**Background**

Fitters, instrument makers and draughtsmen need strong, even light close to the work, and need to shift it many times a day. Ceiling lights leave shadows, and a lamp standing on the bench takes up working space. We want a clamp-on task lamp: a jointed arm that grips the edge of a bench and carries a shaded head with two 15 W fluorescent tubes. It sells to the trades at a middle price, about 3,000 a year.

**Goals**

- Light a spot 650 mm in from the bench edge, with the head's rim 400 mm above the top.
- Stay where it is left, even with arm and head stretched out level, with a tenth in hand.
- Move with 40 N or less at the head's rim, arm stretched out.
- Tilt the head through at least 150 degrees and turn it through at least 240.
- If the arm begins to sag, let the user put it right by hand, with 2 N m at most.
- Under a hard push, the arm gives way before the grip on the bench does.

**Constraints**

- Bench tops 20 to 50 mm thick.
- T8 tubes: 26 mm across, 437.4 mm over the cap faces, G13 pins.
- 220 to 230 V, 50 Hz, earthed socket; luminaire safety to IEC 60598.
- Dry indoor use, with dust and oily hands.
- Head no more than 530 mm long and 120 mm wide.
- Whole lamp 4.5 kg at most.
- No movement may strain or chafe the wiring, and no cord may trail along the arm.

The maker is a small lighting firm with sheet-metal, machining, welding, painting and electrical assembly shops. It buys castings, mouldings, pressings, springs, forgings, plating and catalogue electrical parts from regular suppliers.

---

**What the arm has to hold**

The tubes set the head. End to end they would make it some 900 mm long, so they lie side by side, 50 mm apart. Holder faces 438 mm apart leave 0.6 mm over the caps, and a shade of 475 by about 102 mm covers them.

For reach I take 476 mm from shoulder to elbow and 374 mm from elbow to wrist. The shoulder pivot stands 111 mm above the bench. With the rim at 400 mm the wrist is 450 mm above that pivot, so the arm spans √(851² − 450²) = 722 mm. The offsets of the joints bring the head's middle to about 735 mm from the edge.

Fluorescent tubes need a choke, and a choke for this pair weighs 520 g. I estimate the head without it at 1.0 kg. Stretched out level, its centre lies about 0.98 m from the shoulder: 1.0 × 9.81 × 0.98 = 9.6 N m. The arm adds about 5.2 N m, which makes 14.8 N m. A choke in the head would add 0.52 × 9.81 × 0.98 = 5 N m and bring the total to 19.8. With a tenth in hand the shoulder would need 21.8, and moving the head would take (21.8 + 19.8) / 1.01 = 41 N, over the 40 allowed. So the choke goes into a steel box in the cord. One choke feeds both tubes in series, with a glow starter across each.

**Holding without balance springs**

Balance springs would lighten the hand force, but they balance only one head weight, and the head's tilt and roll would still need friction. Friction joints hold in every direction, and the user can reset them.

Flat friction faces at the shoulder would need 17.5 / (0.32 × 0.0283) = 1,930 N, about 3 N m at an M8 nut. That is too much for fingers. A conical seat at 20 degrees to the bolt multiplies the grip by 1 / sin 20° = 2.9, so 670 N is enough: 0.32 × 670 × 0.0283 / sin 20° = 17.7 N m, which I call 17.5. The nut then takes 0.2 × 0.008 × 670 = 1.1 N m. The tangent of 20 degrees, 0.36, stays above the friction of 0.32, so the cone does not jam.

Each joint is two round cups facing each other, with a double-coned ring of phenolic friction stock between their rims. The shoulder cups are 62 mm across, the elbow and wrist cups 42 mm. Three disc springs in series press each joint, so the force fades slowly as the ring wears. The elbow runs at 525 N and 9 N m against 6.5 of weight, the wrist at 170 N and 3 N m against 1.3. The pivot bolt has a square neck in one cup and a washer keyed to its thread, which keeps the joint's turning off the wing nut.

**Getting three wires through five movements**

A cord outside the arm would trail, so the cores run inside in a 4.5 mm sleeve. In each joint they take a slack turn of 60 mm round the bolt, which widens from 7 to 13 mm in radius as the joint opens. Cast heels stop the opening at 240 degrees.

Two swivels, one in the forearm and one above the head, have hollow spigots. Each has a 12 degree cone pressed home by a wave washer at 345 N: 0.18 × 345 × 0.00705 / sin 12° = 2.1 N m, against 1.3 of weight. A screw in a groove ends the turn at 284 degrees. The lowest swivel, in the clamp, carries no wires inside, because the cord enters just above it. It turns and lifts out when its collar is slack. Without a stop, repeated turns one way would wind that cord, which carries mains, round the post. So an M5 set screw in the clamp's socket meets a tooth on the spigot's end, and the turn ends at 270 degrees. The cord's end runs on a radius of 21 mm, so 135 degrees either way take up 50 mm of cord. The 1.2 m between box and arm has that to spare while the box stands within 1.1 m. With its back against the bench edge the clamp itself twists at about 2 × 0.3 × 1,200 × 0.025 = 18 N m, which puts 18 / 0.0076 = 2,400 N on the screw, or 190 MPa in shear.

**Gripping the bench**

The clamp is a bent steel strip with an M8 screw from below. At 1,200 N the upper jaw, 50 mm wide, resists tipping sideways with 1,200 × 0.025 = 30 N m. It runs 25 mm past the screw, which gives 30 N m forwards too. Both exceed the shoulder's 17.5, so under a push up or down the shoulder slips first. A jaw 32 mm wide would tip at 19 N m, too near the shoulder for an overload joint to work between them. The back of the frame bends under 1,200 × 34 = 40,800 N mm. In 6 mm plate that is 40,800 / 300 = 136 MPa. The arm's 17.5 N m forwards moves the upper jaw's pressure 15 mm out and raises this to about 196 MPa at the upper bend; S355 yields at 355. The inside of that tight bend peaks higher, so the frame needs a load test. A 4 mm plate would yield.

The opening is 61 mm. The screw keeps its full thread in the jaw up to a top of 57 mm and closes to about 15 mm.

**Making 3,000 a year**

- **Joint halves:** aluminium A380, die-cast. Six go into each lamp, and the four small ones share one die with change inserts for socket length, so tooling pays. It asks for even walls, draft and one slide for the socket.
- **Arm tubes:** S355, 15 mm with 2.5 mm walls, ends turned to 12.95 mm pins. At the shoulder pin's root, 17,500 / 137 = 128 MPa.
- **Sleeves, spigots and collars:** turned from free-cutting steel and brass, with cone and journal cut in one chucking. The clamp's socket is weldable mild steel.
- **Shade, ends, reflector and box base:** laser-cut and folded. At this volume progressive tools would not pay. The shade is 0.6 mm steel, with a pad and a 2 mm backing plate where the neck bolts on. The white aluminium reflector carries the holders and hides the wiring.
- **Box cover:** deep-drawn from 0.8 mm steel, which gives closed, rounded corners without welds.
- **Bought:** tubes, holders, starters, choke, switch, fuse, terminals, cord grips, springs, wing nuts and screws.

**Putting it together**

The shade and clamp are welded and painted first, with fits, threads and earth points masked. Pins go into their seats with retaining compound, and cone-point screws in blind dimples line them up and carry the earth across. The forearm's swivel is closed next. The neck spigot, with its washers and collar on, is bolted to the shade; then come the switch, the reflector, wired with a service loop, the starters and the tubes. The arm is joined on from the head to the base: the wires are drawn through each joint while it lies open, then it gets its ring, bolt, washers, springs and nut. Last, the base spigot goes into the clamp, whose stop screw is already in, and the box is wired in and closed. Each lamp is tested for earth, insulation, starting and hold.

**Check against the brief**

- Reach: met, about 735 mm against 650. How strong and even the light is there has still to be measured.
- Hold: met by calculation. The shoulder is tightest, 17.5 against 14.8 N m, 18% in hand. To be confirmed by test, since it rests on the ring's friction.
- Hand force: met by calculation. At the rim the shoulder needs (17.5 + 14.8) / 1.01 = 32 N of the 40 allowed, and the elbow and wrist less. Folded in, the lever shortens and the force rises.
- Tilt and turn: met. Tilt is 224 degrees with the shade across the arm and about 170 with it lengthwise, against 150; turn is 284, against 240.
- Resetting by hand: met by calculation, under the limit of 2 N m: 1.1 N m at the stiffest wing nut and 0.2 × 0.020 × 345 = 1.4 N m at the collars of the two hollow swivels.
- Arm gives before the clamp: met by calculation for a push up or down at the set forces, 17.5 against 30 N m, with the frame's bend still to be tested. Missed for a level push on an upright arm, square to its plane: no joint turns that way, and 30 / 1.12 = 27 N at the head's rim tips the clamp. Missed too for a level push that holds the outstretched arm on the lowest swivel's stop: about 18 N at the rim twists the clamp, and less if its back stands off the bench edge. A user can still overload the clamp by tightening the shoulder after its springs lie flat, at 840 N and 22 N m: 2 N m at the nut gives 1,250 N and 33 N m. Each of these can knock the lamp off the bench, so before release the arm needs a sprung overload joint at its foot that the user can't tighten, which stays shut while the shoulder slips as set, gives way to a push or twist from any side before the clamp does, and springs back to the same place, with cord enough for its give. Against tipping it has the room between 17.5 and 30 N m; a twist has to open it below 18.
- Bench tops: met, 15 to 57 mm for tops of 20 to 50.
- Tubes: met, with G13 holders 438 mm apart for 437.4 mm over the caps, and 24 mm between the 26 mm tubes.
- Head size: met, 475 by 102 mm within 530 by 120.
- Mass: estimated at 4.15 kg with the cords, which leaves 0.35 kg for the overload joint; to be weighed with it.
- Supply and safety: laid out for 230 V, with the box, cover, arm, reflector and shade all earthed. Starting at 220 V, 4% lower, is to be tested. IEC 60598 is to be tested, heat included.
- Dust and oily hands: not shown. Oil can reach the friction rings through the 1.6 mm gap between the cups, and below a friction of 0.32 × 1.1 × 14.8 / 17.5 = 0.30 the shoulder loses its tenth in hand. The hold has to be tried with oil and dust on the joints; if it fails, the gaps need seals.
- Wiring: inside the arm the slack turns take up the joints' movement, but wear isn't shown. The way is tight, 5.5 mm at the shade's bush, and the cores bend to a 7 mm radius and twist through 284 degrees. They need a flexing test before release, and finer strands or a wider way if they fail it. Met at the lowest swivel, where the stop ends the turn at 270 degrees, before the outside cord can wind round the post.
- Volume and price: the processes suit 3,000 a year; not costed, so the middle price stays open until parts and labour are priced.

Two more faults remain. The clamp screw's bare tip can mark a soft bench from below: 1,200 N on the 3 mm flat at its end is 170 MPa, which crushes wood and slackens the grip. It needs a swivelling pad, at most 7 mm high so that a 50 mm top still fits. The thin shade may take a set at around 5 N m, an estimate to be tested; the wrist and neck should slip before that, but not when the forearm is upright and the shade lies across the arm. No joint then turns under a push up or down on the shade's end, where 5 / 0.24 = 21 N is enough; if the test bears this out, the shade's top needs stiffening. The model doesn't have these changes yet: its shade is unstiffened, and it lacks the screw's pad, the overload joint and the cord for its give.

design.py (build123d, millimetres) builds the pieces and their assembly, and ends with product, the parts list, where each made piece names the folder of its shop programs. Its other words: bodies: what moves as one, the first standing still; joins: how the copies of a body hold; joints: a tree, each at 0 in the pose drawn; after: joints that move first; stops: copies that meet at the end of a range; cables: drawn only; order: each copy with the way it comes from, and how far; show: about six seconds of the product at work; stands: false if it is held, hung or bolted down; mounted: what a wall, door or bench holds; comes_out: pulls right out; yearly: how many are made in a year; spec: the ratings, loads, sizes and flows of such a product. Part 1 of 2:

FILE: design.py
"""Clamp-on task lamp for two 15 W fluorescent tubes, with its choke in a box in the cord."""
from functools import cache
from math import acos, atan2, cos, degrees, radians, sin, sqrt, tan

from build123d import *


# Arm: pivot to pivot along the tubes, and the angles in its plane
UPPER_ARM, FOREARM, WRIST_HEIGHT = 476, 374, 161
ARM_YAW, NECK_ANGLE, FOREARM_ANGLE, UPPER_ANGLE, BASE_ANGLE = 19, -90, 101, -36, -102
ROLL_MIDDLE, CLAMP_YAW, EYE_TURN, WING_TURNS = 130, 6, 245, (160, -11, 10)
TUBE_D, TUBE_WALL = 15, 2.5
SEAT_D, PIN_D, SEAT_SPARE, REAM_STOCK, LEAD_IN = 13, 12.95, 2, 0.5, 0.4  # slip fits, bonded with retaining compound
LOCK_D, LOCK_L, LOCK_AT, DIMPLE = 4, 4, 13, 0.9  # a set screw in a blind dimple lines each pin up, locks it and carries the earth across
LONG_PIN_L, BASE_PIN_L, PIN_L, SHORT_PIN_L, BORE_CHAMFER = 44, 27, 24, 18, 0.6

# Joint halves: the radius of the cup, the reach of its socket, and the pin that it takes
SMALL_R, LARGE_R, SOCKET_R = 21, 31, 8.5
BASE_HALF = (LARGE_R, 66, BASE_PIN_L)
SHOULDER_HALF = (LARGE_R, 83, LONG_PIN_L)
ELBOW_HALF = (SMALL_R, 60, PIN_L)
WRIST_HALF = (SMALL_R, 55, SHORT_PIN_L)  # wrist and neck halves come from the elbow's die, with shorter sockets
NECK_HALF = (SMALL_R, 49, SHORT_PIN_L)
SOCKET_Z, RIM_Z, EDGE, FLARE, BLEND, DRAFT = 5, 0.8, 4, 5, 12, 2
DISH_R, DISH_DEPTH, SQUARE, SWING_ROOM = 12, 2, 8.3, 0.7
CUP_TOP = SOCKET_Z + SOCKET_R
DISH_Z = CUP_TOP - DISH_DEPTH
CONE, RIM, RING_HALF, RING_DISH, RING_ROUND, RING_BORE = 20, 2.2, 3.5, 1, 2, {SMALL_R: 31, LARGE_R: 47}  # friction cones
HUB_R, HUB_Z, ROOF = 8, 6, {SMALL_R: 3, LARGE_R: 3.5}
OPEN_STOP, HEEL_L, HEEL_Z = 240, 10, 3  # two halves open so far, until the heels under their sockets meet
FOLD_STOP, FOLD_ROOM, TOE_AT, TOE_SIZE = 4, 30, (24, 1), (4, 4)  # two small halves fold so far, until the toes under their blends meet
CORED_D, SLIDE_DRAFT, THROAT, THROAT_ROUND = 12.4, 1.5, 2.7, 3
THROAT_WALL = {SMALL_R: 5, LARGE_R: 6.5}  # the rim runs whole into the heel, and the wires' way blends into the cup
ENTRY_X, ENTRY_ANGLE, GRIP_THREAD, GRIP_OUT = 29, 55, 10, 4.6  # the cord grip is screwed home in the base half's flank
ENTRY_WALL, ENTRY_DEPTH, ENTRY_TAP, GRIP_THREAD_L = 6.5, 14, 11, 12
EARTH_Y, EARTH_Z, EARTH_BOSS_D, EARTH_DEPTH, EARTH_TAP = 19, 2.6, 8, 7.6, 6.4  # the arm's earth screw, inside the base half
GATE_PAD, GATE_SIZE = (-LARGE_R - 0.2, -7, SOCKET_Z), (6, 2)
BOLT_D, BOLT_PITCH, BOLT_L, BOLT_HEAD_D, BOLT_HEAD_H, BOLT_EDGE, PRESSURE_D, PRESSURE_T, PRESSURE_HOLE = 8, 1.25, 40, 20.4, 4.4, 0.6, 38, 1.5, 9
BOLT_NECK_L, BOLT_BLANK_D, BOLT_THREAD_AT, KEYWAY_W, KEYWAY_FLOOR, KEYWAY_AT = 5, 7.2, 17, 3, 2.5, 22
KEYED_D, KEYED_T, KEYED_PLAY, THRUST_BORE, THRUST_D, THRUST_T = 23.5, 1.5, 0.3, 8.4, 20, 1
# Three disc springs in series at each joint: diameter, thickness, free and fitted height
DISCS, DISC_BORE = 3, 8.2
SHOULDER_DISC = (23, 0.8, 1.55, 1.05)  # 670 N: the joint slips at 17.5 N m, over the weight's 15 and under the clamp's 30
ELBOW_DISC = (23, 0.7, 1.5, 0.95)  # 525 N: 9 N m against 6.5 of weight
WRIST_DISC = (20, 0.5, 1.15, 0.9)  # 170 N: 3 N m against 1.3 of weight

# Swivels, measured from the outer face of the collar
COLLAR_D, COLLAR_L, LIP, LIP_PLAY, SWIVEL_THREAD, FINE_PITCH, BREAK = 23, 13, 2, 0.3, 20, 1, 0.5
STUB_D, FLANGE_D, MOUTH, MOUTH_D, GRIP_CONE = 14, 16.5, 5.4, 16.2, 12
WAVE_BORE, WAVE_D, WAVE_H = 14.4, 18.6, 1.5  # its 345 N on the cone hold 2.1 N m, against the head's 1.3
TAB_WASHER_T, LUG_R, LUG_W, LUG_L, NOTCH_W, NOTCH_L = 0.5, 0.4, 2.8, 2.8, 3, 3
JOURNAL_D, JOURNAL_PLAY, JOURNAL_END, JOURNAL_DRILL, CORD_BORE = 12, 0.08, 39, 11, 7
GROOVE_D, GROOVE_W, GROOVE_CUTTER, GROOVE_END = 8.8, 5, 8, 36  # the stop screw runs in it; its ends lie so many degrees from the tooth
RELIEF_D, RELIEF_L, SLEEVE_START, SLEEVE_D, SLEEVE_TIP_D = 18.5, 2.5, 16, 20.5, 17.5
ARM_SLEEVE_END, ARM_TAPER, NECK_SLEEVE_END, NECK_TAPER = 91, (68, 80), 44.5, (22, 38)
WRIST_STUB, NECK_STUB, STOP_AT, STOP_THREAD, STOP_L, STOP_SEAT, STOP_SEAT_D, SWIVEL_TURN = 8, 3, 34.5, 4, 4, 8.6, 6, 142
NECK_THREAD, NECK_THREAD_L, NECK_FLAT, NECK_PLAY = 12, 11, 5, 0.2

# Clamp and base swivel, measured down from the mouth of the base half
SPIGOT_D, SPIGOT_FLANGE_D, SPIGOT_FLANGE_T, SPIGOT_L = 17.8, 24, 2, 78
BASE_COLLAR_AT, BASE_COLLAR_D, BASE_COLLAR_L = 11, 31, 14
POST_D, POST_END = 25, 91
# The swivel's stop screw, its angle from the middle of the spigot's tooth when they meet, and the stem beside the tooth
SWIVEL_STOP_D, SWIVEL_STOP_L, SWIVEL_STOP_PITCH, SWIVEL_STOP_Z, SWIVEL_STOP_ANGLE, STEM_D, STEM_L = 5, 6, 0.8, 74, 45, 12, 8
POST_AT, POST_BORE, POST_MOUTH_D, POST_THREAD_L, GRIP_L, SLIT, DRAIN_D = 15, 18, 22, 11, 7.5, 2, 8
GRIP_BORE, GRIP_LEAD, SPIGOT_LEAD, LEAD_ANGLE = 17.9, 1.5, 4, 17
FRAME_AT, FRAME_H, FRAME_W, FRAME_T, FRAME_R, JAW_NOSE_R = 39, 73, 50, 6, 5, 28
UPPER_JAW, LOWER_JAW = 62, 49
SCREW_D, SCREW_PITCH, SCREW_AT, SCREW_TIP_AT, SCREW_THREAD_L, SCREW_SHANK = 8, 1.25, 37, 82, 53, 62  # the rod keeps the thread's full size
TIP_D, TIP_L, EYE_R, EYE_CRANK, EYE_ARC = 5, 4, 9.5, 60, 285  # the bare tip bears on the underside of the bench

# Head
SHADE_L, SHADE_H, SHADE_TOP_W, SHADE_KNEE, SHADE_SLOPE, SHADE_SIDE = 475, 63, 30, 15, 26, 84
SHADE_T, FOLD_R, BEND_R = 0.6, 2, 1
HEM_R, HEM_L, TAB_L, TAB_GAP = 0.5, 5, 8, 0.5
PAD_L, PAD_W, PAD_T, PAD_R = 52, 26, 1.5, 4
BACKING_L, BACKING_W, BACKING_T, SHADE_EARTH_X = 120, 28, 2, 21
TOP_SCREW_X, M3_HOLE, SWITCH_X, SWITCH_HOLE, SWITCH_BUSH, BUTTON_TRAVEL = 141, 3.4, 44, 10.3, 10, 3
LAMP_D, LAMP_L, LAMP_PINS, LAMP_PIN_D, LAMP_PIN_L = 26, 437.4, 12.7, 2.4, 7  # 15 W T8 tube with G13 caps, IEC 60081
LAMP_Y, LAMP_DROP, HOLDER_X, HOLDER_SCREW, HOLDER_BOSS, HOLDER_BOSS_SIZE = 25, 23, 219, -3, 6, (6, 14)
TRAY_L, TRAY_W, TRAY_T, WING_L, STANDOFF_L, CLINCH_D = 466, 76, 1, 450, 22, 4.2
STARTER_X, STARTER_HOLE, STARTER_SCREWS, STARTER_TWIST, HEAD_CLAMP_X, HEAD_BLOCK_X, HEAD_EARTH = 105, 22.5, 32, 45, -28, -62, (-96, 22)
BLOCK_PITCH, BLOCK_W, TAPPER_D, TAPPER_PILOT, STUD_D, FOOT_H, TAG_T = 8, 17, 2.9, 2.3, 4, 9, 0.8
TOOTHED_BORE, TOOTHED_D, TOOTHED_T = 4.3, 8, 0.5  # DIN 6797: it locks each earth point, and keeps the nut on the stud's full thread
TRAY_Z = SHADE_H - SHADE_T - STANDOFF_L
CORE_D, LOOM_D, LOOP_L, LOOP_Z = 2, 4.5, 60, 3.5  # the arm's wiring, and the length of its slack turn in each joint

# Ballast box
BOX_AT, BOX_TURN, BOX_LIFT = (365, -135), -47, 4
BOX_L, BOX_W, BOX_H, BOX_CORNER, BOX_EDGE, COVER_T = 162, 110, 47, 11, 6, 0.8
CORD_Y, CORD_Z, CORD_D, SLOT_W, COVER_SCREW_X, COVER_SCREW_Z = 22, 14.5, 6, 14, 38, 5.5
LABEL_W, LABEL_H, LABEL_Y, LABEL_Z = 52, 23, -18, 16.5
BASE_T, BASE_SIDE_H, BASE_END_H, BASE_SIDE_GAP, BASE_END_GAP, GROMMET_HOLE = 1, 12, 26, 0.3, 2, 10
CHOKE_Y, CHOKE_STUDS, CLAMP_X, CLAMP_SCREWS, CLAMP_GAP, BOX_EARTH, FEET = -26, 128, 40, 15, 4.2, (26, 42), (132, 80)
FUSE_AT, FUSE_SCREWS, COVER_EARTH = (-36, 2), 36, (-26, 40)
FLOOR_L = BOX_L - 2 * (COVER_T + BASE_END_GAP + BASE_T + BEND_R)
FLOOR_W = BOX_W - 2 * (COVER_T + BASE_SIDE_GAP + BASE_T + BEND_R)
FLOOR_CORNER = BOX_CORNER - COVER_T - BASE_T - BEND_R

UP = (Align.CENTER, Align.CENTER, Align.MIN)
DOWN = (Align.CENTER, Align.CENTER, Align.MAX)
FLIP = Rot(180, 0, 0)


def tangent(angle):
    return tan(radians(angle))


def turned(profile):
    """A body of revolution about z, from the (diameter, z) corners of its section."""
    with BuildPart() as part:
        with BuildSketch(Plane.XZ):
            Polygon(*[(d / 2, z) for d, z in profile], align=None)
        revolve(axis=Axis.Z)
    return part.part


def flange(start, end, t, folds):
    """Folds (angle, inside radius, leg) that rise from an edge of a sheet lying on z = 0, left of start to end."""
    edge = Vector(start) - Vector(end)
    with BuildPart() as part:
        with BuildSketch(Plane(end, x_dir=Vector(0, 0, 1).cross(edge), z_dir=edge)):
            with BuildLine():
                tip, way = Vector(0, t / 2), Vector(1, 0)
                for angle, radius, leg in folds:
                    bend = JernArc(tip, way, radius + t / 2, angle)
                    way = bend % 1
                    tip = Line(bend @ 1, bend @ 1 + way * leg) @ 1
            trace(line_width=t)
        extrude(amount=edge.length)
    return part.part


def long_edges(length, width):
    return [((-s * length / 2, -s * width / 2), (s * length / 2, -s * width / 2)) for s in (1, -1)]


# ---- Joint halves: the joint's middle plane is z = 0, the socket runs along +x

def half_outline(r, reach, rise):
    """The plan of a cup and its socket, at the angle rise round the socket's section."""
    sag = 1 - cos(radians(rise))
    cup = r - EDGE * sag**1.5 - SOCKET_R * sin(radians(rise)) * tangent(DRAFT)
    blend = BLEND + r - cup
    outer, inner = Vector(reach, -r + SOCKET_R * sag), Vector(reach, -r + SOCKET_R * (2 - sag))
    flank = Vector(cup, 0).rotate(Axis.Z, degrees(atan2(outer.Y, outer.X) - acos(cup / outer.length)))
    along = Vector(-1, 0).rotate(Axis.Z, -FLARE - EDGE * sag)
    beside = inner + along.rotate(Axis.Z, -90) * blend
    run = -beside.dot(along) - sqrt(beside.dot(along) ** 2 - beside.length**2 + (cup + blend) ** 2)
    root = (beside + along * run).normalized() * cup
    with BuildSketch() as plan:
        with BuildLine():
            Polyline(flank, outer, inner, inner + along * run)
            TangentArc(inner + along * run, root, tangent=along)
            ThreePointArc(root, (-cup, 0), flank)
        make_face()
    return plan.face().moved(Pos(0, 0, SOCKET_Z + SOCKET_R * sin(radians(rise))))


@cache
def half_outside(r, reach):
    with BuildPart() as part:
        loft([half_outline(r, reach, rise) for rise in range(0, 85, 12)])
        mirror(about=Plane.XY.offset(SOCKET_Z))
        with BuildSketch(Plane.XY.offset(SOCKET_Z - 1)):
            with Locations((r / 2 - 0.5, 0.2 - r)):
                RectangleRounded(HEEL_L, SOCKET_R, 0.5, align=(Align.MIN, Align.MIN))
            if r == SMALL_R:
                with Locations(TOE_AT):
                    RectangleRounded(*TOE_SIZE, 0.2, align=(Align.MAX, Align.MAX))
        extrude(amount=SOCKET_Z - 1 + HEEL_Z, dir=(0, 0, -1), taper=DRAFT)
    return part.part


def half_dish(r):
    """The dish under the nut or the bolt's head, with the square hole for its neck."""
    with BuildPart() as part:
        rim = 2 * (r - EDGE - 0.5)
        add(turned([(0, DISH_Z), (2 * DISH_R, DISH_Z), (rim, CUP_TOP), (rim, CUP_TOP + 1), (0, CUP_TOP + 1)]))
        with BuildSketch(Plane.XY.offset(HUB_Z)):
            RectangleRounded(SQUARE, SQUARE, 0.8)
        extrude(amount=DISH_Z - HUB_Z + 1, taper=-DRAFT)
    return part.part


def cone_d(r, z):
    return 2 * (r - RIM - (z - RIM_Z) * tangent(CONE))


def half_room(r):
    """The hollow of the cup with its cone seat and hub, and the room for the other half to swing up to both stops."""
    swing, wall, roof = 2 * (r + SWING_ROOM), cone_d(r, RING_HALF + 0.5), DISH_Z - ROOF[r]
    with BuildPart() as part:
        with BuildSketch(Plane.XZ) as section:
            Polygon(*[(d / 2, z) for d, z in [
                (0, -SOCKET_R), (swing + 1, -SOCKET_R), (swing, RIM_Z), (cone_d(r, RIM_Z), RIM_Z), (wall, RING_HALF + 0.5),
                (wall - 0.8, roof + DISH_DEPTH), (2 * DISH_R, roof), (2 * HUB_R + 0.6, roof), (2 * HUB_R, HUB_Z), (0, HUB_Z)]], align=None)
            fillet(section.vertices().filter_by(lambda v: v.Y > HUB_Z + 1), 1.2)
        revolve(axis=Axis.Z)
        for sector in ((-90, OPEN_STOP / 2 - 180), (FOLD_STOP / 2, FOLD_ROOM)):
            with BuildSketch(Plane.XY.offset(SOCKET_Z)):  # up to the parting, so that the halves can close as the ring seats and wears
                Polygon((0, 0), *[Vector(r + HEEL_L, 0).rotate(Axis.Z, angle) for angle in sector], align=None)
                Circle(swing / 2 - 0.3, mode=Mode.SUBTRACT)
                offset(amount=-SOCKET_Z * tangent(DRAFT), kind=Kind.INTERSECTION)
            extrude(amount=2 * SOCKET_Z, dir=(0, 0, -1), taper=-DRAFT)
        with BuildSketch(Plane.XY.offset(1 - SOCKET_Z)) as throat:
            Circle(r + THROAT)
            Polygon((r / 5, THROAT_WALL[r] - r), (2 * r, THROAT_WALL[r] - r), (2 * r, -0.3 * r), (0.7 * r, -0.3 * r), align=None, mode=Mode.INTERSECT)
            fillet(throat.vertices().filter_by(lambda v: Vector(v).length > r), THROAT_ROUND)
        extrude(amount=SOCKET_Z + CUP_TOP - ROOF[r] - 1.2, taper=DRAFT)
    return part.part


def half_passage(r, reach, pin):
    """The cored way from the socket's mouth into the cup. In the base half a flat on it leaves a thick wall for the cord grip's thread."""
    length = reach - 0.7 * r
    with BuildPart() as part:
        with Locations(mouth(r, reach)):
            Cone(CORED_D / 2 - length * tangent(SLIDE_DRAFT), CORED_D / 2, length, align=DOWN)
        if (r, reach, pin) == BASE_HALF:
            with Locations(Pos(reach - pin - SEAT_SPARE - 2, ENTRY_WALL - r, SOCKET_Z) * Rot(0, 0, -SLIDE_DRAFT)):
                Box(r, ENTRY_WALL, 2 * SOCKET_R, align=(Align.MAX, Align.MAX, Align.CENTER), mode=Mode.SUBTRACT)
    return part.part


def mouth(r, reach, *_):
    """The mouth of a half's socket; z points out of it."""
    return Location(Plane((reach, SOCKET_R - r, SOCKET_Z), x_dir=(0, 1, 0), z_dir=(1, 0, 0)))


def point(d):
    return d / 2 / tangent(59)


def drilled(d, depth, reamed=0):
    return turned([(0, 0), (d, 0), (d, -depth), *([(d - reamed, -depth)] if reamed else []), (0, -depth - point(d - reamed))])


def lock(z, turn=0):
    """The outer end of a lock screw whose point lies in a pin's dimple; z points away from the pin."""
    return Rot(0, 0, turn) * Pos(PIN_D / 2 - DIMPLE + LOCK_L, 0, z) * Rot(0, 90, 0)


def make_lock_screw():
    return drilled(LOCK_D, LOCK_L - point(LOCK_D))


def dimpled(body, locks):
    with BuildPart() as part:
        add(body)
        with Locations(*locks):
            add(make_lock_screw(), mode=Mode.SUBTRACT)
    return part.part


def joint_half(half, casting):
    """A casting up to the half's own length, reamed for its pin and tapped for the lock screw."""
    r, reach, pin = half
    with BuildPart() as part:
        add(half_outside(*casting[:2]))
        for hollow in (half_dish(r), half_room(r), half_passage(*half), mouth(*half) * drilled(SEAT_D, pin + SEAT_SPARE, REAM_STOCK)):
            add(hollow, mode=Mode.SUBTRACT)
        if reach < casting[1]:
            split(bisect_by=Plane.YZ.offset(reach), keep=Keep.BOTTOM)
        with Locations(mouth(*half) * lock(-LOCK_AT)):
            Cylinder(LOCK_D / 2, 2 * LOCK_L, mode=Mode.SUBTRACT)
    return part.part


CORD_ENTRY = Pos(ENTRY_X, -LARGE_R, SOCKET_Z) * Rot(0, 0, -ENTRY_ANGLE) * Rot(0, 90, 0)
EARTH_SEAT = Pos(0, EARTH_Y, EARTH_Z) * FLIP


def base_bosses():
    """The boss for the earth screw, and the pad on the rim where the gate is trimmed off."""
    foot, height = EARTH_BOSS_D / 2 + 0.4, DISH_Z - EARTH_Z - 1
    with BuildPart() as part:
        with BuildSketch(Plane(EARTH_SEAT * Rot(90, 0, 0))):
            with BuildLine():
                Polyline((foot + 2.5, 1 - height), (foot + 2.5, -height), (0, -height), (0, 0), (EARTH_BOSS_D / 2, 0), (foot, 3.5 - height))
                RadiusArc((foot, 3.5 - height), (foot + 2.5, 1 - height), -2.7)
            make_face()
        revolve(axis=Axis(at(EARTH_SEAT), (0, 0, 1)))
        with Locations(GATE_PAD):
            Box(2.5, *GATE_SIZE, align=(Align.MIN, Align.CENTER, Align.CENTER))
    return part.part


def make_base_half():
    with BuildPart() as part:
        add([joint_half(BASE_HALF, BASE_HALF), base_bosses()])
        for place, d, pitch, depth, tapped, clear in (
                (CORD_ENTRY, GRIP_THREAD, FINE_PITCH, ENTRY_DEPTH, ENTRY_TAP, GRIP_OUT), (EARTH_SEAT, STUD_D, 0.7, EARTH_DEPTH, EARTH_TAP, 0)):
            add(place * drilled(d - pitch, depth), mode=Mode.SUBTRACT)
            with Locations(place * Pos(0, 0, clear)):
                Cylinder(d / 2, tapped + clear, align=DOWN, mode=Mode.SUBTRACT)  # M10 x 1 for the cord grip, M4 for the earth
    return part.part


def make_shoulder_half():
    return joint_half(SHOULDER_HALF, SHOULDER_HALF)


def make_elbow_half():
    return joint_half(ELBOW_HALF, ELBOW_HALF)


def make_wrist_half():
    return joint_half(WRIST_HALF, ELBOW_HALF)


def make_neck_half():
    return joint_half(NECK_HALF, ELBOW_HALF)


def friction_ring(r):
    """A double cone that centres two halves and nearly trebles their grip; its bore is rounded for the wires"""
    bore, end, lip = RING_BORE[r] / 2, cone_d(r, RING_HALF) / 2, RING_HALF - RING_DISH
    with BuildPart() as part:
        with BuildSketch(Plane.XZ) as section:
            Polygon((bore, 0), (bore + 0.15, -lip), (end, -RING_HALF), (cone_d(r, 0) / 2, 0), (end, RING_HALF), (bore + 0.15, lip), align=None)
            fillet(section.vertices().group_by(Axis.X)[1], RING_ROUND)
        revolve(axis=Axis.Z)
    return part.part


def make_large_friction_ring():
    return friction_ring(LARGE_R)


def make_small_friction_ring():
    return friction_ring(SMALL_R)


def pressure_face(d, lift=0):
    """The dish of the shoulder half, out to the diameter d."""
    slope = DISH_DEPTH / (LARGE_R - EDGE - 0.5 - DISH_R)
    return [(2 * DISH_R, lift), (d, lift + (d / 2 - DISH_R) * slope)]

def make_pressure_washer():
    return turned([(PRESSURE_HOLE, 0), *pressure_face(PRESSURE_D), *pressure_face(PRESSURE_D, PRESSURE_T)[::-1], (PRESSURE_HOLE, PRESSURE_T)])


def bolt_head():
    return TangentArc((0, BOLT_HEAD_H), (BOLT_HEAD_D / 2, BOLT_EDGE), tangent=(1, 0))


def make_pivot_bolt():
    """Its square neck keys it in one half; the keyway in its thread holds the keyed washer."""
    with BuildPart() as part:
        with BuildSketch(Plane.XZ):
            with BuildLine():
                bolt_head()
                Polyline((0, BOLT_HEAD_H), (0, -BOLT_L), (BOLT_D / 2 - 0.8, -BOLT_L), (BOLT_D / 2, 0.8 - BOLT_L), (BOLT_D / 2, -BOLT_THREAD_AT),
                         (BOLT_BLANK_D / 2, -BOLT_THREAD_AT), (BOLT_BLANK_D / 2, 0), (BOLT_HEAD_D / 2, 0), (BOLT_HEAD_D / 2, BOLT_EDGE))
            make_face()
        revolve(axis=Axis.Z)
        with BuildSketch():
            RectangleRounded(BOLT_D, BOLT_D, 0.8)
        extrude(amount=-BOLT_NECK_L)
        with BuildSketch(Plane.YZ.offset(KEYWAY_FLOOR)):
            SlotCenterPoint((0, -BOLT_L), (0, -KEYWAY_AT), KEYWAY_W)
        extrude(amount=BOLT_D, mode=Mode.SUBTRACT)
    return part.part


def keyed_hole():
    with BuildSketch() as hole:
        Circle((BOLT_D + KEYED_PLAY) / 2)
        with Locations((KEYWAY_FLOOR + KEYED_PLAY / 2, 0)):
            RectangleRounded(BOLT_D, KEYWAY_W - KEYED_PLAY, 0.5, align=(Align.MIN, Align.CENTER), mode=Mode.SUBTRACT)
    return hole.sketch

def make_keyed_washer():
    """It slides flat on the thrust washer, and keeps the joint's turning off the springs and the wing nut"""
    with BuildPart() as part:
        with BuildSketch():
            Circle(KEYED_D / 2)
            add(keyed_hole(), mode=Mode.SUBTRACT)
        extrude(amount=KEYED_T)
    return part.part


# ---- Tubes and swivels

UPPER_TUBE = (UPPER_ARM - SHOULDER_HALF[1] - ELBOW_HALF[1], LONG_PIN_L, PIN_L)
FOREARM_TUBE = (FOREARM - ELBOW_HALF[1] - WRIST_HALF[1] - WRIST_STUB - ARM_SLEEVE_END, PIN_L, SHORT_PIN_L)
UPPER_LOCKS = [lock(-LOCK_AT), lock(UPPER_TUBE[0] + LOCK_AT)]
FOREARM_LOCKS = [lock(-LOCK_AT), lock(FOREARM_TUBE[0] + LOCK_AT, -90)]
BASE_LOCK, WRIST_LOCK = lock(-LOCK_AT), lock(-WRIST_STUB - LOCK_AT, ROLL_MIDDLE - 90)
ARM_SLEEVE_LOCK, NECK_LOCK = lock(ARM_SLEEVE_END - LOCK_AT, 180), lock(NECK_SLEEVE_END + LOCK_AT, 180)
STOP_PLACE = Pos(-STOP_SEAT, 0, STOP_AT) * Rot(0, -90, 0)
SLEEVE_FLOOR, SPIGOT_SHOULDER = JOURNAL_END + 1.5, LIP + WAVE_H + TAB_WASHER_T


def cone_z(d):
    return MOUTH + (MOUTH_D - d) / 2 / tangent(GRIP_CONE)


def pin(root, length):
    """The corners of a pin, from its root to its tip."""
    tip = root + length
    return [(PIN_D, root), (PIN_D, tip - (1 if length > 0 else -1)), (PIN_D - LEAD_IN, tip)]


def countersunk(bore, end, inward):
    """The corners of a bore's mouth, which is eased for the wires."""
    return [(bore + 2 * BORE_CHAMFER, end), (bore, end + inward * BORE_CHAMFER)]


def arm_tube(length, first, last):
    bore = TUBE_D - 2 * TUBE_WALL
    return turned([*countersunk(bore, -first, 1)[::-1], *pin(0, -first)[::-1], (TUBE_D, 0), (TUBE_D, length), *pin(length, last), *countersunk(bore, length + last, -1)])


def make_upper_arm_tube():
    return dimpled(arm_tube(*UPPER_TUBE), UPPER_LOCKS)


def make_forearm_tube():
    return dimpled(arm_tube(*FOREARM_TUBE), FOREARM_LOCKS)


def sleeve_outside(taper, end):
    relief = SLEEVE_START - RELIEF_L
    return [(SWIVEL_THREAD - 1.4, MOUTH), (SWIVEL_THREAD, MOUTH + 0.7), (SWIVEL_THREAD, relief), (RELIEF_D, relief), (RELIEF_D, SLEEVE_START),
            (SLEEVE_D, SLEEVE_START), (SLEEVE_D, taper[0]), (SLEEVE_TIP_D, taper[1]), (SLEEVE_TIP_D, end)]


def sleeve(profile):
    """Two notches in its mouth take the tab washer's lugs; the stop screw's head seats on a spot face."""
    with BuildPart() as part:
        add(turned([*profile, (JOURNAL_DRILL, SLEEVE_FLOOR), (JOURNAL_D, SLEEVE_FLOOR), (JOURNAL_D, cone_z(JOURNAL_D)), (MOUTH_D, MOUTH)]))
        with Locations((0, 0, MOUTH)):
            Box(NOTCH_W, SLEEVE_D, NOTCH_L, align=UP, mode=Mode.SUBTRACT)
        with Locations(STOP_PLACE):
            Cylinder(STOP_THREAD / 2, STOP_L, align=DOWN, mode=Mode.SUBTRACT)
            Cylinder(STOP_SEAT_D / 2, STOP_L, align=UP, mode=Mode.SUBTRACT)
    return part.part


def make_arm_sleeve():
    floor = ARM_SLEEVE_END - SHORT_PIN_L - SEAT_SPARE
    with BuildPart() as part:
        add(sleeve([*sleeve_outside(ARM_TAPER, ARM_SLEEVE_END), (SEAT_D, ARM_SLEEVE_END), (SEAT_D, floor), (JOURNAL_DRILL, floor)]))
        with Locations(ARM_SLEEVE_LOCK):
            Cylinder(LOCK_D / 2, 2 * LOCK_L, mode=Mode.SUBTRACT)
    return part.part


def make_neck_sleeve():
    """The drill's point leads the wires into the narrow bore."""
    return dimpled(sleeve([*sleeve_outside(NECK_TAPER, NECK_SLEEVE_END), *pin(NECK_SLEEVE_END, SHORT_PIN_L), *countersunk(CORD_BORE, NECK_SLEEVE_END + SHORT_PIN_L, -1),
                           (CORD_BORE, SLEEVE_FLOOR + point(JOURNAL_DRILL - CORD_BORE))]), [NECK_LOCK])


LUGS = [(*edge, [(90, LUG_R, LUG_L)]) for edge in long_edges(LUG_W, FLANGE_D)]


def tab_washer_ring():
    with BuildSketch() as face:
        Circle(WAVE_D / 2)
        Rectangle(WAVE_D + 1, FLANGE_D, mode=Mode.INTERSECT)
        Circle((STUB_D + LIP_PLAY) / 2, mode=Mode.SUBTRACT)
    return face.sketch


def make_tab_washer():
    """Keyed in the sleeve, it keeps the spigot's turning off the spring and the collar"""
    with BuildPart() as part:
        extrude(tab_washer_ring(), TAB_WASHER_T)
        add([flange(a, b, TAB_WASHER_T, folds) for a, b, folds in LUGS])
    return part.part


def spigot_outside(stub):
    """Stub, shoulder, friction cone and journal"""
    journal = JOURNAL_D - JOURNAL_PLAY
    return [(STUB_D, -stub), (STUB_D, SPIGOT_SHOULDER), (FLANGE_D, SPIGOT_SHOULDER), (FLANGE_D, cone_z(FLANGE_D)), (journal, cone_z(journal)),
            (journal, JOURNAL_END - BREAK), (journal - 2 * BREAK, JOURNAL_END)]


GROOVE_PATH_R = (GROOVE_D + GROOVE_CUTTER) / 2


def spigot(tail, stub):
    """The stop screw runs in a groove that is closed to the bore: it ends the turn, and keeps the spigot in when the collar is off."""
    with BuildPart() as part:
        add(turned([*countersunk(CORD_BORE, tail[0][1], 1)[::-1], *tail, *spigot_outside(stub), *countersunk(CORD_BORE, JOURNAL_END, -1)]))
        with BuildSketch(Plane.XY.offset(STOP_AT - GROOVE_W / 2)):
            SlotArc(Edge.make_circle(GROOVE_PATH_R, start_angle=GROOVE_END, end_angle=360 - GROOVE_END), GROOVE_CUTTER)
        extrude(amount=GROOVE_W, mode=Mode.SUBTRACT)
    return part.part


WRIST_TAIL = pin(-WRIST_STUB, -SHORT_PIN_L)[::-1]
NECK_TAIL = [(NECK_THREAD - 1.4, -NECK_STUB - NECK_THREAD_L), (NECK_THREAD, -NECK_STUB - NECK_THREAD_L + 0.7), (NECK_THREAD, -NECK_STUB)]


def make_wrist_spigot():
    return dimpled(spigot(WRIST_TAIL, WRIST_STUB), [WRIST_LOCK])


def make_neck_spigot():
    with BuildPart() as part:
        add(spigot(NECK_TAIL, NECK_STUB))
        with Locations((NECK_FLAT, 0, -NECK_STUB)):  # the flat keys it in the pad and the backing plate, so the nut stays tight
            Box(NECK_THREAD, NECK_THREAD, NECK_THREAD_L, align=(Align.MIN, Align.CENTER, Align.MAX), mode=Mode.SUBTRACT)
    return part.part


def collar(d, length, thread, bore):
    """A union nut; the lathe presses a diamond knurl into its outside, which is drawn plain like the threads"""
    return turned([(bore, 0), (d - 2 * BREAK, 0), (d, BREAK), (d, length - BREAK), (d - 2 * BREAK, length), (thread, length), (thread, LIP), (bore, LIP)])


def make_swivel_collar():
    return collar(COLLAR_D, COLLAR_L, SWIVEL_THREAD, STUB_D + LIP_PLAY)


# ---- Base swivel and clamp

def make_base_collar():
    return collar(BASE_COLLAR_D, BASE_COLLAR_L, POST_D, POST_BORE + LIP_PLAY)


SPIGOT_BODY = [(SPIGOT_FLANGE_D, 0), (SPIGOT_FLANGE_D, SPIGOT_FLANGE_T), (SPIGOT_D, SPIGOT_FLANGE_T), (SPIGOT_D, SPIGOT_L - SPIGOT_LEAD),
               (SPIGOT_D - 2 * SPIGOT_LEAD * tangent(LEAD_ANGLE), SPIGOT_L)]
GRIP_AT = BASE_COLLAR_AT + LIP
GRIP_MOUTH = [(GRIP_BORE, GRIP_AT + GRIP_LEAD), (GRIP_BORE + 2 * GRIP_LEAD * tangent(LEAD_ANGLE), GRIP_AT)]
POST_CONE_END = POST_AT + (POST_MOUTH_D - POST_BORE) / 2 / tangent(GRIP_CONE)
SWIVEL_STOP = Pos(0.2 - POST_D / 2, 0, SWIVEL_STOP_Z) * Rot(0, -90, 0)


def make_base_spigot():
    """Its end is milled back to a stem with one tooth, which meets the stop screw either way; the spigot still lifts out."""
    apex = Vector((SWIVEL_STOP_D + JOURNAL_PLAY) / 2 / sin(radians(SWIVEL_STOP_ANGLE)), 0)
    with BuildPart() as part:
        add(dimpled(turned([(0, -BASE_PIN_L), *pin(0, -BASE_PIN_L)[::-1], *SPIGOT_BODY, (0, SPIGOT_L)]), [BASE_LOCK]))
        with BuildSketch(Plane.XY.offset(SPIGOT_L - STEM_L)):
            Circle(SPIGOT_D)
            Circle(STEM_D / 2, mode=Mode.SUBTRACT)
            Polygon(apex, *[apex + Vector(2 * SPIGOT_D, 0).rotate(Axis.Z, side * SWIVEL_STOP_ANGLE) for side in (-1, 1)], align=None, mode=Mode.SUBTRACT)
        extrude(amount=STEM_L + 1, mode=Mode.SUBTRACT)
    return part.part


def make_swivel_stop():
    return turned([(0, 0), (SWIVEL_STOP_D, 0), (SWIVEL_STOP_D, 0.5 - SWIVEL_STOP_L), (SWIVEL_STOP_D - 1, -SWIVEL_STOP_L), (0, -SWIVEL_STOP_L)])


def grip_d(z):
    return POST_MOUTH_D - 2 * (z - POST_AT) * tangent(GRIP_CONE)


def make_grip_ring():
    """The collar drives it into the socket's cone, where it closes on the spigot; slack, it has play and a lead-in"""
    with BuildPart() as part:
        add(turned([*GRIP_MOUTH, (grip_d(GRIP_AT), GRIP_AT), (grip_d(GRIP_AT + GRIP_L), GRIP_AT + GRIP_L), (GRIP_BORE, GRIP_AT + GRIP_L)]))
        with Locations((0, 0, GRIP_AT)):
            Box(POST_D, SLIT, GRIP_L, align=(Align.MIN, Align.CENTER, Align.MIN), mode=Mode.SUBTRACT)
    return part.part


def make_socket():
    with BuildPart() as part:
        add(turned([(POST_MOUTH_D, POST_AT), (POST_D - 1.4, POST_AT), (POST_D, POST_AT + 0.7), (POST_D, POST_END - BREAK), (POST_D - 2 * BREAK, POST_END),
                    (DRAIN_D, POST_END), (DRAIN_D, SPIGOT_L), (POST_BORE, SPIGOT_L), (POST_BORE, POST_CONE_END)]))
        with Locations(SWIVEL_STOP):
            Cylinder(SWIVEL_STOP_D / 2, 2 * SWIVEL_STOP_L, mode=Mode.SUBTRACT)
    return part.part


FRAME_BACK = FRAME_H - 2 * (FRAME_R + FRAME_T)
JAW_NOSE = JAW_NOSE_R - sqrt(JAW_NOSE_R**2 - (FRAME_W / 2) ** 2)
JAWS = [(*edge, [(90, FRAME_R, jaw - JAW_NOSE - FRAME_R - FRAME_T)]) for edge, jaw in zip(long_edges(FRAME_W, FRAME_BACK), (UPPER_JAW, LOWER_JAW))]


def make_clamp_frame():
    """Its back lies on z = 0; the lower jaw is at +y."""
    with BuildPart() as part:
        Box(FRAME_W, FRAME_BACK, FRAME_T, align=UP)
        add([flange(a, b, FRAME_T, folds) for a, b, folds in JAWS])
        for side, jaw in ((1, UPPER_JAW), (-1, LOWER_JAW)):
            with BuildSketch(Plane.XZ.offset(side * (FRAME_H - FRAME_T) / 2)), Locations((0, jaw - JAW_NOSE_R)):
                Circle(JAW_NOSE_R)
                Rectangle(FRAME_W, JAW_NOSE_R, align=(Align.CENTER, Align.MIN), mode=Mode.INTERSECT)
            extrude(amount=FRAME_T / 2, both=True)
        with BuildSketch(Plane.XZ), Locations((0, SCREW_AT)):
            Circle(SCREW_D / 2)
        extrude(amount=-FRAME_H, mode=Mode.SUBTRACT)
    return part.part


def make_clamp_screw():
    with BuildPart() as part:
        with BuildLine(Plane.XZ):
            shank = Line((0, TIP_L), (0, SCREW_SHANK))
            crank = JernArc(shank @ 1, shank % 1, EYE_R, -EYE_CRANK)
            JernArc(crank @ 1, crank % 1, EYE_R, EYE_ARC)
        with BuildSketch(Plane.XY.offset(TIP_L)):
            Circle(SCREW_D / 2)
        sweep()
        add(turned([(0, 0), (TIP_D - 2, 0), (TIP_D, 1), (TIP_D, TIP_L), (0, TIP_L)]))
    return part.part


# ---- Head: the shade lies on its back

def setback(angle):
    return (FOLD_R + SHADE_T) * tangent(angle / 2)


KNEE = SHADE_SIDE - SHADE_SLOPE
SHADE_FLAT_W = SHADE_TOP_W - 2 * setback(SHADE_SLOPE)
SHADE_FOLDS = [(SHADE_SLOPE, FOLD_R, SHADE_KNEE / sin(radians(SHADE_SLOPE)) - setback(SHADE_SLOPE) - setback(KNEE)),
               (KNEE, FOLD_R, (SHADE_H - SHADE_KNEE - HEM_R - SHADE_T) / sin(radians(SHADE_SIDE)) - setback(KNEE) - (HEM_R + SHADE_T) / tangent(SHADE_SIDE)),
               (180, HEM_R, HEM_L)]
SHADE_HOLES = [(0, 0, NECK_THREAD + 3 * NECK_PLAY), (SWITCH_X, 0, SWITCH_HOLE), (TOP_SCREW_X, 0, M3_HOLE), (-TOP_SCREW_X, 0, M3_HOLE)]


def make_shade():
    with BuildPart() as part:
        with BuildSketch():
            Rectangle(SHADE_L, SHADE_FLAT_W)
            for x, y, d in SHADE_HOLES:
                with Locations((x, y)):
                    Circle(d / 2, mode=Mode.SUBTRACT)
        extrude(amount=SHADE_T)
        add([flange(*edge, SHADE_T, SHADE_FOLDS) for edge in long_edges(SHADE_L, SHADE_FLAT_W)])
    return part.part


def end_corners():
    """The flat of an end plate, a sheet and a bend inside the shade's section; y runs down from the top."""
    inset = 2 * SHADE_T + BEND_R
    top = Vector(SHADE_TOP_W / 2 - inset * tangent(SHADE_SLOPE / 2), inset)
    knee = top + Vector(SHADE_KNEE / sin(radians(SHADE_SLOPE)) - inset * (tangent(SHADE_SLOPE / 2) + tangent(KNEE / 2)), 0).rotate(Axis.Z, SHADE_SLOPE)
    drop = SHADE_H - HEM_R - SHADE_T - knee.Y
    right = [top, knee, knee + Vector(drop / tangent(SHADE_SIDE), drop)]
    return [Vector(-p.X, p.Y) for p in right[::-1]] + right


def end_flanges():
    """Five tabs for the spot welds, which keep clear of the shade's hems, and a hem along the free edge."""
    corners, tab = end_corners(), [(90, BEND_R, TAB_L)]
    gaps = [HEM_L + 1, TAB_GAP, TAB_GAP, TAB_GAP, TAB_GAP, HEM_L + 1]
    tabs = [(a + (b - a).normalized() * p, b - (b - a).normalized() * q, tab) for a, b, p, q in zip(corners, corners[1:], gaps, gaps[1:])]
    return tabs + [(corners[-1] - Vector(1, 0), corners[0] + Vector(1, 0), [(180, HEM_R, HEM_L)])]


def make_end_plate():
    with BuildPart() as part:
        with BuildSketch():
            Polygon(*end_corners(), align=None)
        extrude(amount=SHADE_T)
        add([flange(a, b, SHADE_T, folds) for a, b, folds in end_flanges()])
    return part.part


def neck_plate(length, width, t, holes=()):
    with BuildSketch() as hole:
        Circle(NECK_THREAD / 2 + NECK_PLAY)
        split(bisect_by=Plane.YZ.offset(NECK_FLAT + NECK_PLAY), keep=Keep.BOTTOM)
    with BuildPart() as part:
        with BuildSketch():
            RectangleRounded(length, width, PAD_R)
            add(hole.sketch, mode=Mode.SUBTRACT)
            for x, d in holes:
                with Locations((x, 0)):
                    Circle(d / 2, mode=Mode.SUBTRACT)
        extrude(amount=t)
    return part.part


def make_pad():
    return neck_plate(PAD_L, PAD_W, PAD_T)


def make_backing_plate():
    """It spreads the neck's load along the shade's folds, and carries the switch and the shade's earth stud"""
    return neck_plate(BACKING_L, BACKING_W, BACKING_T, [(SHADE_EARTH_X, STUD_D), (SWITCH_X, SWITCH_HOLE)])


WING_Y = TRAY_W / 2 + BEND_R + TRAY_T
WING_H = SHADE_H - TRAY_Z - (WING_Y - SHADE_TOP_W / 2) * tangent(SHADE_SLOPE) - SHADE_T / cos(radians(SHADE_SLOPE))
WINGS = [(*edge, [(90, BEND_R, WING_H - BEND_R - TRAY_T)]) for edge in long_edges(WING_L, TRAY_W)]
HOLDER_WINDOW = [size + 0.4 for size in HOLDER_BOSS_SIZE]
HOLDERS = [(s, y) for s in (1, -1) for y in (LAMP_Y, -LAMP_Y)]
TRAY_WINDOWS = [(s * (HOLDER_X + HOLDER_BOSS), y) for s, y in HOLDERS]
HOLDER_HOLES = [(s * (HOLDER_X + HOLDER_SCREW), y) for s, y in HOLDERS]
TRAY_SCREWS = [*[(s * STARTER_X + k * STARTER_SCREWS / 2, 0) for s in (1, -1) for k in (1, -1)],
               *[(x, s * y) for x, y in ((HEAD_BLOCK_X, BLOCK_PITCH), (HEAD_CLAMP_X, CLAMP_SCREWS / 2)) for s in (1, -1)]]
TRAY_HOLES = [*[(*p, M3_HOLE) for p in HOLDER_HOLES + TRAY_SCREWS], (*HEAD_EARTH, STUD_D),
              *[(s * x, 0, d) for s in (1, -1) for x, d in ((STARTER_X, STARTER_HOLE), (TOP_SCREW_X, CLINCH_D))]]


def make_reflector():
    """It carries the holders and covers the wires; its wings bear on the shade's shoulders, so that it cannot rock"""
    with BuildPart() as part:
        with BuildSketch():
            Rectangle(TRAY_L, TRAY_W)
            for x, y, d in TRAY_HOLES:
                with Locations((x, y)):
                    Circle(d / 2, mode=Mode.SUBTRACT)
            with Locations(TRAY_WINDOWS):
                Rectangle(*HOLDER_WINDOW, mode=Mode.SUBTRACT)
        extrude(amount=TRAY_T)
        add([flange(a, b, TRAY_T, folds) for a, b, folds in WINGS])
    return part.part


# ---- Ballast box

COVER_SCREWS = [(x, s) for s in (-1, 1) for x in (-COVER_SCREW_X, COVER_SCREW_X)]
CHOKE_HOLES = [(s * CHOKE_STUDS / 2, CHOKE_Y) for s in (1, -1)]
FLOOR_SCREWS = [*[(x, CORD_Y + s * y) for x, y in ((CLAMP_X, CLAMP_SCREWS / 2), (-CLAMP_X, CLAMP_SCREWS / 2), (0, BLOCK_PITCH)) for s in (1, -1)],
                *[(FUSE_AT[0] + s * FUSE_SCREWS / 2, FUSE_AT[1]) for s in (1, -1)]]
FLOOR_HOLES = [*[(*p, STUD_D) for p in [*CHOKE_HOLES, BOX_EARTH]], *[(*p, M3_HOLE) for p in FLOOR_SCREWS]]

BASE_FLANGES = [*[(*edge, [(90, BEND_R, BASE_SIDE_H - BEND_R - BASE_T)]) for edge in long_edges(FLOOR_L - 2 * FLOOR_CORNER, FLOOR_W)],
                *[(b[::-1], a[::-1], [(90, BEND_R, BASE_END_H - BEND_R - BASE_T)]) for a, b in long_edges(FLOOR_W - 2 * FLOOR_CORNER, FLOOR_L)]]


def cover_form(inset, below=0):
    with BuildPart() as part:
        with BuildSketch(Plane.XY.offset(-below)):
            RectangleRounded(BOX_L - 2 * inset, BOX_W - 2 * inset, BOX_CORNER - inset)
        extrude(amount=BOX_H - inset + below)
        fillet(part.edges().group_by(Axis.Z)[-1], BOX_EDGE - inset)
    return part.part


def make_box_cover():
    with BuildPart() as part:
        add(cover_form(0))
        add(cover_form(COVER_T), mode=Mode.SUBTRACT)
        with BuildSketch(Plane.YZ), Locations((CORD_Y, 0)):
            SlotCenterToCenter(2 * CORD_Z, SLOT_W, rotation=90)
        extrude(amount=BOX_L, both=True, mode=Mode.SUBTRACT)
        with BuildSketch(Plane.XZ), Locations((-COVER_SCREW_X, COVER_SCREW_Z), (COVER_SCREW_X, COVER_SCREW_Z)):
            Circle(M3_HOLE / 2)
        extrude(amount=BOX_W, both=True, mode=Mode.SUBTRACT)
    return part.part


def make_box_base():
    with BuildPart() as part:
        with BuildSketch():
            RectangleRounded(FLOOR_L, FLOOR_W, FLOOR_CORNER)
            for x, y, d in FLOOR_HOLES:
                with Locations((x, y)):
                    Circle(d / 2, mode=Mode.SUBTRACT)
        extrude(amount=BASE_T)
        add([flange(a, b, BASE_T, folds) for a, b, folds in BASE_FLANGES])
        with BuildSketch(Plane.YZ), Locations((CORD_Y, CORD_Z)):
            Circle(GROMMET_HOLE / 2)
        extrude(amount=BOX_L, both=True, mode=Mode.SUBTRACT)
        with BuildSketch(Plane.XZ), Locations((-COVER_SCREW_X, COVER_SCREW_Z), (COVER_SCREW_X, COVER_SCREW_Z)):
            Circle(CLINCH_D / 2)
        extrude(amount=BOX_W, both=True, mode=Mode.SUBTRACT)
    return part.part


# ---- Bought parts

def ring(bore, d, height):
    return turned([(bore, 0), (d, 0), (d, height), (bore, height)])


def hexagon_nut(thread, flats, height):
    with BuildPart() as part:
        with BuildSketch():
            RegularPolygon(flats / 2, 6, major_radius=False)
            Circle(thread / 2, mode=Mode.SUBTRACT)
        extrude(amount=height)
    return part.part


def pan_screw(d, length, head, height, point):
    with BuildPart() as part:
        Cylinder(head / 2, height, align=UP)
        fillet(part.edges().sort_by(Axis.Z)[-1], height * 0.6)
        add(turned([(0, 0), (d, 0), (d, point - length), (d - point, -length), (0, -length)]))
        with Locations((0, 0, height)), PolarLocations(0, 2, angular_range=180):
            Box(head / 2, 0.7, height / 2, align=DOWN, mode=Mode.SUBTRACT)
    return part.part

def make_wing_nut():
    with BuildPart() as part:
        Cone(8, 6.4, 10.4, align=UP)
        with BuildSketch(Plane.XZ) as wings:
            Polygon((5, 1.5), (15, 7), (20, 15), (20, 20.8), (12, 20.8), (5, 10), align=None)
            fillet(wings.vertices().filter_by(lambda v: v.X > 10), 3.5)
            mirror(about=Plane.YZ)
        extrude(amount=1.6, both=True)
        Cylinder(BOLT_D / 2, 21, align=UP, mode=Mode.SUBTRACT)
    return part.part


def disc_spring(d, t, free, fitted):
    return turned([(DISC_BORE, fitted - t), (d, 0), (d, t), (DISC_BORE, fitted)])


def make_stop_screw():
    with BuildPart() as part:
        add(turned([(0, 2.4), (4.3, 2.4), (5.5, 1.8), (5.5, 0), (STOP_THREAD, 0), (STOP_THREAD, 0.4 - STOP_L), (STOP_THREAD - 0.8, -STOP_L), (0, -STOP_L)]))
        with Locations((0, 0, 1.2)):
            Box(0.8, 6, 1.2, align=UP, mode=Mode.SUBTRACT)
    return part.part


def make_cord_grip():
    with BuildPart() as part:
        add(turned([(CORD_D, -GRIP_THREAD_L), (GRIP_THREAD, -GRIP_THREAD_L), (GRIP_THREAD, 0), (13, 0), (13, 10), (11, 11), (CORD_D, 11)]))
        with Locations(Pos(0, -5.5, 6) * Rot(90, 0, 0)):
            Cylinder(3.5, 3.5, align=UP)  # the side screw that pinches the cord
        fillet(part.edges().sort_by(Axis.Y)[0], 1.5)
    return part.part


def make_tube_lamp():
    with BuildPart() as part:
        Cylinder(LAMP_D / 2, LAMP_L, rotation=(0, 90, 0))
        with GridLocations(0, LAMP_PINS, 1, 2):
            Cylinder(LAMP_PIN_D / 2, LAMP_L + 2 * LAMP_PIN_L, rotation=(0, 90, 0))
    return part.part


def make_lamp_holder():
    """Its face is x = 0. The G13 pins enter by the slot and turn a quarter into the contacts."""
    with BuildPart() as part:
        with BuildSketch(Plane.YZ):
            Rectangle(24, LAMP_DROP, align=(Align.CENTER, Align.MIN))
            with Locations((0, LAMP_DROP)):
                Circle(12)
        extrude(amount=11)
        Box(7, 24, FOOT_H, align=(Align.MAX, Align.CENTER, Align.MIN))
        with Locations((HOLDER_BOSS, 0, 0)):
            Box(*HOLDER_BOSS_SIZE, 5, align=DOWN)
        with BuildSketch(Plane.YZ), Locations((0, LAMP_DROP)):
            Circle((LAMP_PINS + LAMP_PIN_D) / 2)
            Circle((LAMP_PINS - LAMP_PIN_D) / 2, mode=Mode.SUBTRACT)
            with Locations((0, 4)):
                Rectangle(3, 20)
        extrude(amount=LAMP_PIN_L + 0.5, mode=Mode.SUBTRACT)
        with Locations((HOLDER_SCREW, 0, 0)):
            Cylinder(TAPPER_PILOT / 2, FOOT_H, align=UP, mode=Mode.SUBTRACT)
    return part.part


def make_starter():
    with BuildPart() as part:
        Cylinder(10.5, 34, align=DOWN)
        with GridLocations(0, LAMP_PINS, 1, 2):
            add(turned([(0, 0), (2.9, 0), (2.9, 2), (4.8, 2), (4.8, 4), (0, 4)]))
    return part.part


def make_starter_socket():
    """The starter's headed pins twist into two keyholes."""
    with BuildPart() as part:
        with BuildSketch():
            RectangleRounded(STARTER_SCREWS + 8, 24, 4)
            with GridLocations(STARTER_SCREWS, 0, 2, 1):
                Circle(TAPPER_PILOT / 2, mode=Mode.SUBTRACT)
        extrude(amount=FOOT_H)
        for z, width, height in ((0, 3, 2), (2, 5, 2.2)):
            with BuildSketch(Plane.XY.offset(z)), PolarLocations(0, 2):
                SlotArc(Edge.make_circle(LAMP_PINS / 2, start_angle=90, end_angle=90 + STARTER_TWIST), width)
            extrude(amount=height, mode=Mode.SUBTRACT)
        with PolarLocations(LAMP_PINS / 2, 2, 90 + STARTER_TWIST):
            Cylinder(2.6, 4.2, align=UP, mode=Mode.SUBTRACT)
    return part.part


def make_terminal_block():
    with BuildPart() as part:
        Box(BLOCK_W, 4 * BLOCK_PITCH, FOOT_H, align=UP)
        with GridLocations(BLOCK_W - 6, BLOCK_PITCH, 2, 4):
            Cylinder(2.6, FOOT_H + 5, align=UP)
        with GridLocations(0, 2 * BLOCK_PITCH, 1, 2):
            Cylinder(TAPPER_PILOT / 2, FOOT_H, align=UP, mode=Mode.SUBTRACT)
    return part.part


def make_earth_tag():
    with BuildPart() as part:
        Cylinder(4, TAG_T, align=UP)
        Box(12, 3.5, TAG_T, align=(Align.MIN, Align.CENTER, Align.MIN))
        with Locations((10, 0, 0)):
            Box(6, 3.5, 3.5, align=UP)
        Cylinder(2.15, TAG_T, align=UP, mode=Mode.SUBTRACT)
    return part.part


def make_switch_body():
    with BuildPart() as part:
        Box(24, 13, 13, align=DOWN)
        Cylinder(5, SWITCH_BUSH, align=UP)
        with Locations((0, 0, -BUTTON_TRAVEL)):
            Cylinder(3.3, SWITCH_BUSH + BUTTON_TRAVEL, align=UP, mode=Mode.SUBTRACT)
    return part.part


def make_switch_ring():
    with BuildPart() as part:
        with BuildSketch(Plane.XZ):
            with BuildLine():
                Polyline((5.2, 8), (3.4, 8), (3.4, 7.4), (5, 7.4), (5, 0), (7.6, 0))
                TangentArc((7.6, 0), (5.2, 8), tangent=(0, 1))
            make_face()
        revolve(axis=Axis.Z)
    return part.part


def make_switch_button():
    with BuildPart() as part:
        Cylinder(3.2, SWITCH_BUSH + 9, align=UP)
        fillet(part.edges().sort_by(Axis.Z)[-1], 0.8)
    return part.part


def make_choke():
    with BuildPart() as part:
        Box(CHOKE_STUDS + 12, 41, 1, align=UP)
        Box(65, 41, 28, align=UP)
        Box(95, 36, 25, align=UP)
        with Locations((53, 10, 0)):
            Box(11, 16, 14, align=UP)  # its two screw terminals
        with GridLocations(CHOKE_STUDS, 0, 2, 1):
            Cylinder(2.25, 1, align=UP, mode=Mode.SUBTRACT)
    return part.part


def make_fuse_block():
    """Its carrier lifts out with the fuse"""
    with BuildPart() as part:
        Box(FUSE_SCREWS + 8, 12, FOOT_H, align=UP)
        Box(26, 10, 18, align=UP)
        with GridLocations(FUSE_SCREWS, 0, 2, 1):
            Cylinder(TAPPER_PILOT / 2, FOOT_H, align=UP, mode=Mode.SUBTRACT)
    return part.part


def make_cord_clamp():
    with BuildPart() as part:
        Box(8, CLAMP_SCREWS + 8, FOOT_H, align=UP)
        Box(8, CORD_D + 1, CLAMP_GAP, align=UP, mode=Mode.SUBTRACT)
        with GridLocations(0, CLAMP_SCREWS, 1, 2):
            Cylinder(TAPPER_PILOT / 2, FOOT_H, align=UP, mode=Mode.SUBTRACT)
    return part.part


def make_grommet():
    flange_d = SLOT_W - 0.5
    return turned([(CORD_D, -2), (flange_d, -2), (flange_d, 0), (GROMMET_HOLE, 0), (GROMMET_HOLE, BASE_T), (flange_d, BASE_T), (flange_d, 3.2), (flange_d - 2, 4), (CORD_D, 4)])


def make_end_bush():
    """It keeps the wires off the edge of the neck spigot's bore; the ribs that hold it there are drawn plain"""
    return turned([(LOOM_D + 1, 5), (CORD_BORE, 5), (CORD_BORE, 0), (2 * NECK_FLAT, 0), (2 * NECK_FLAT, -1), (CORD_BORE, -1), (LOOM_D + 1, 0)])
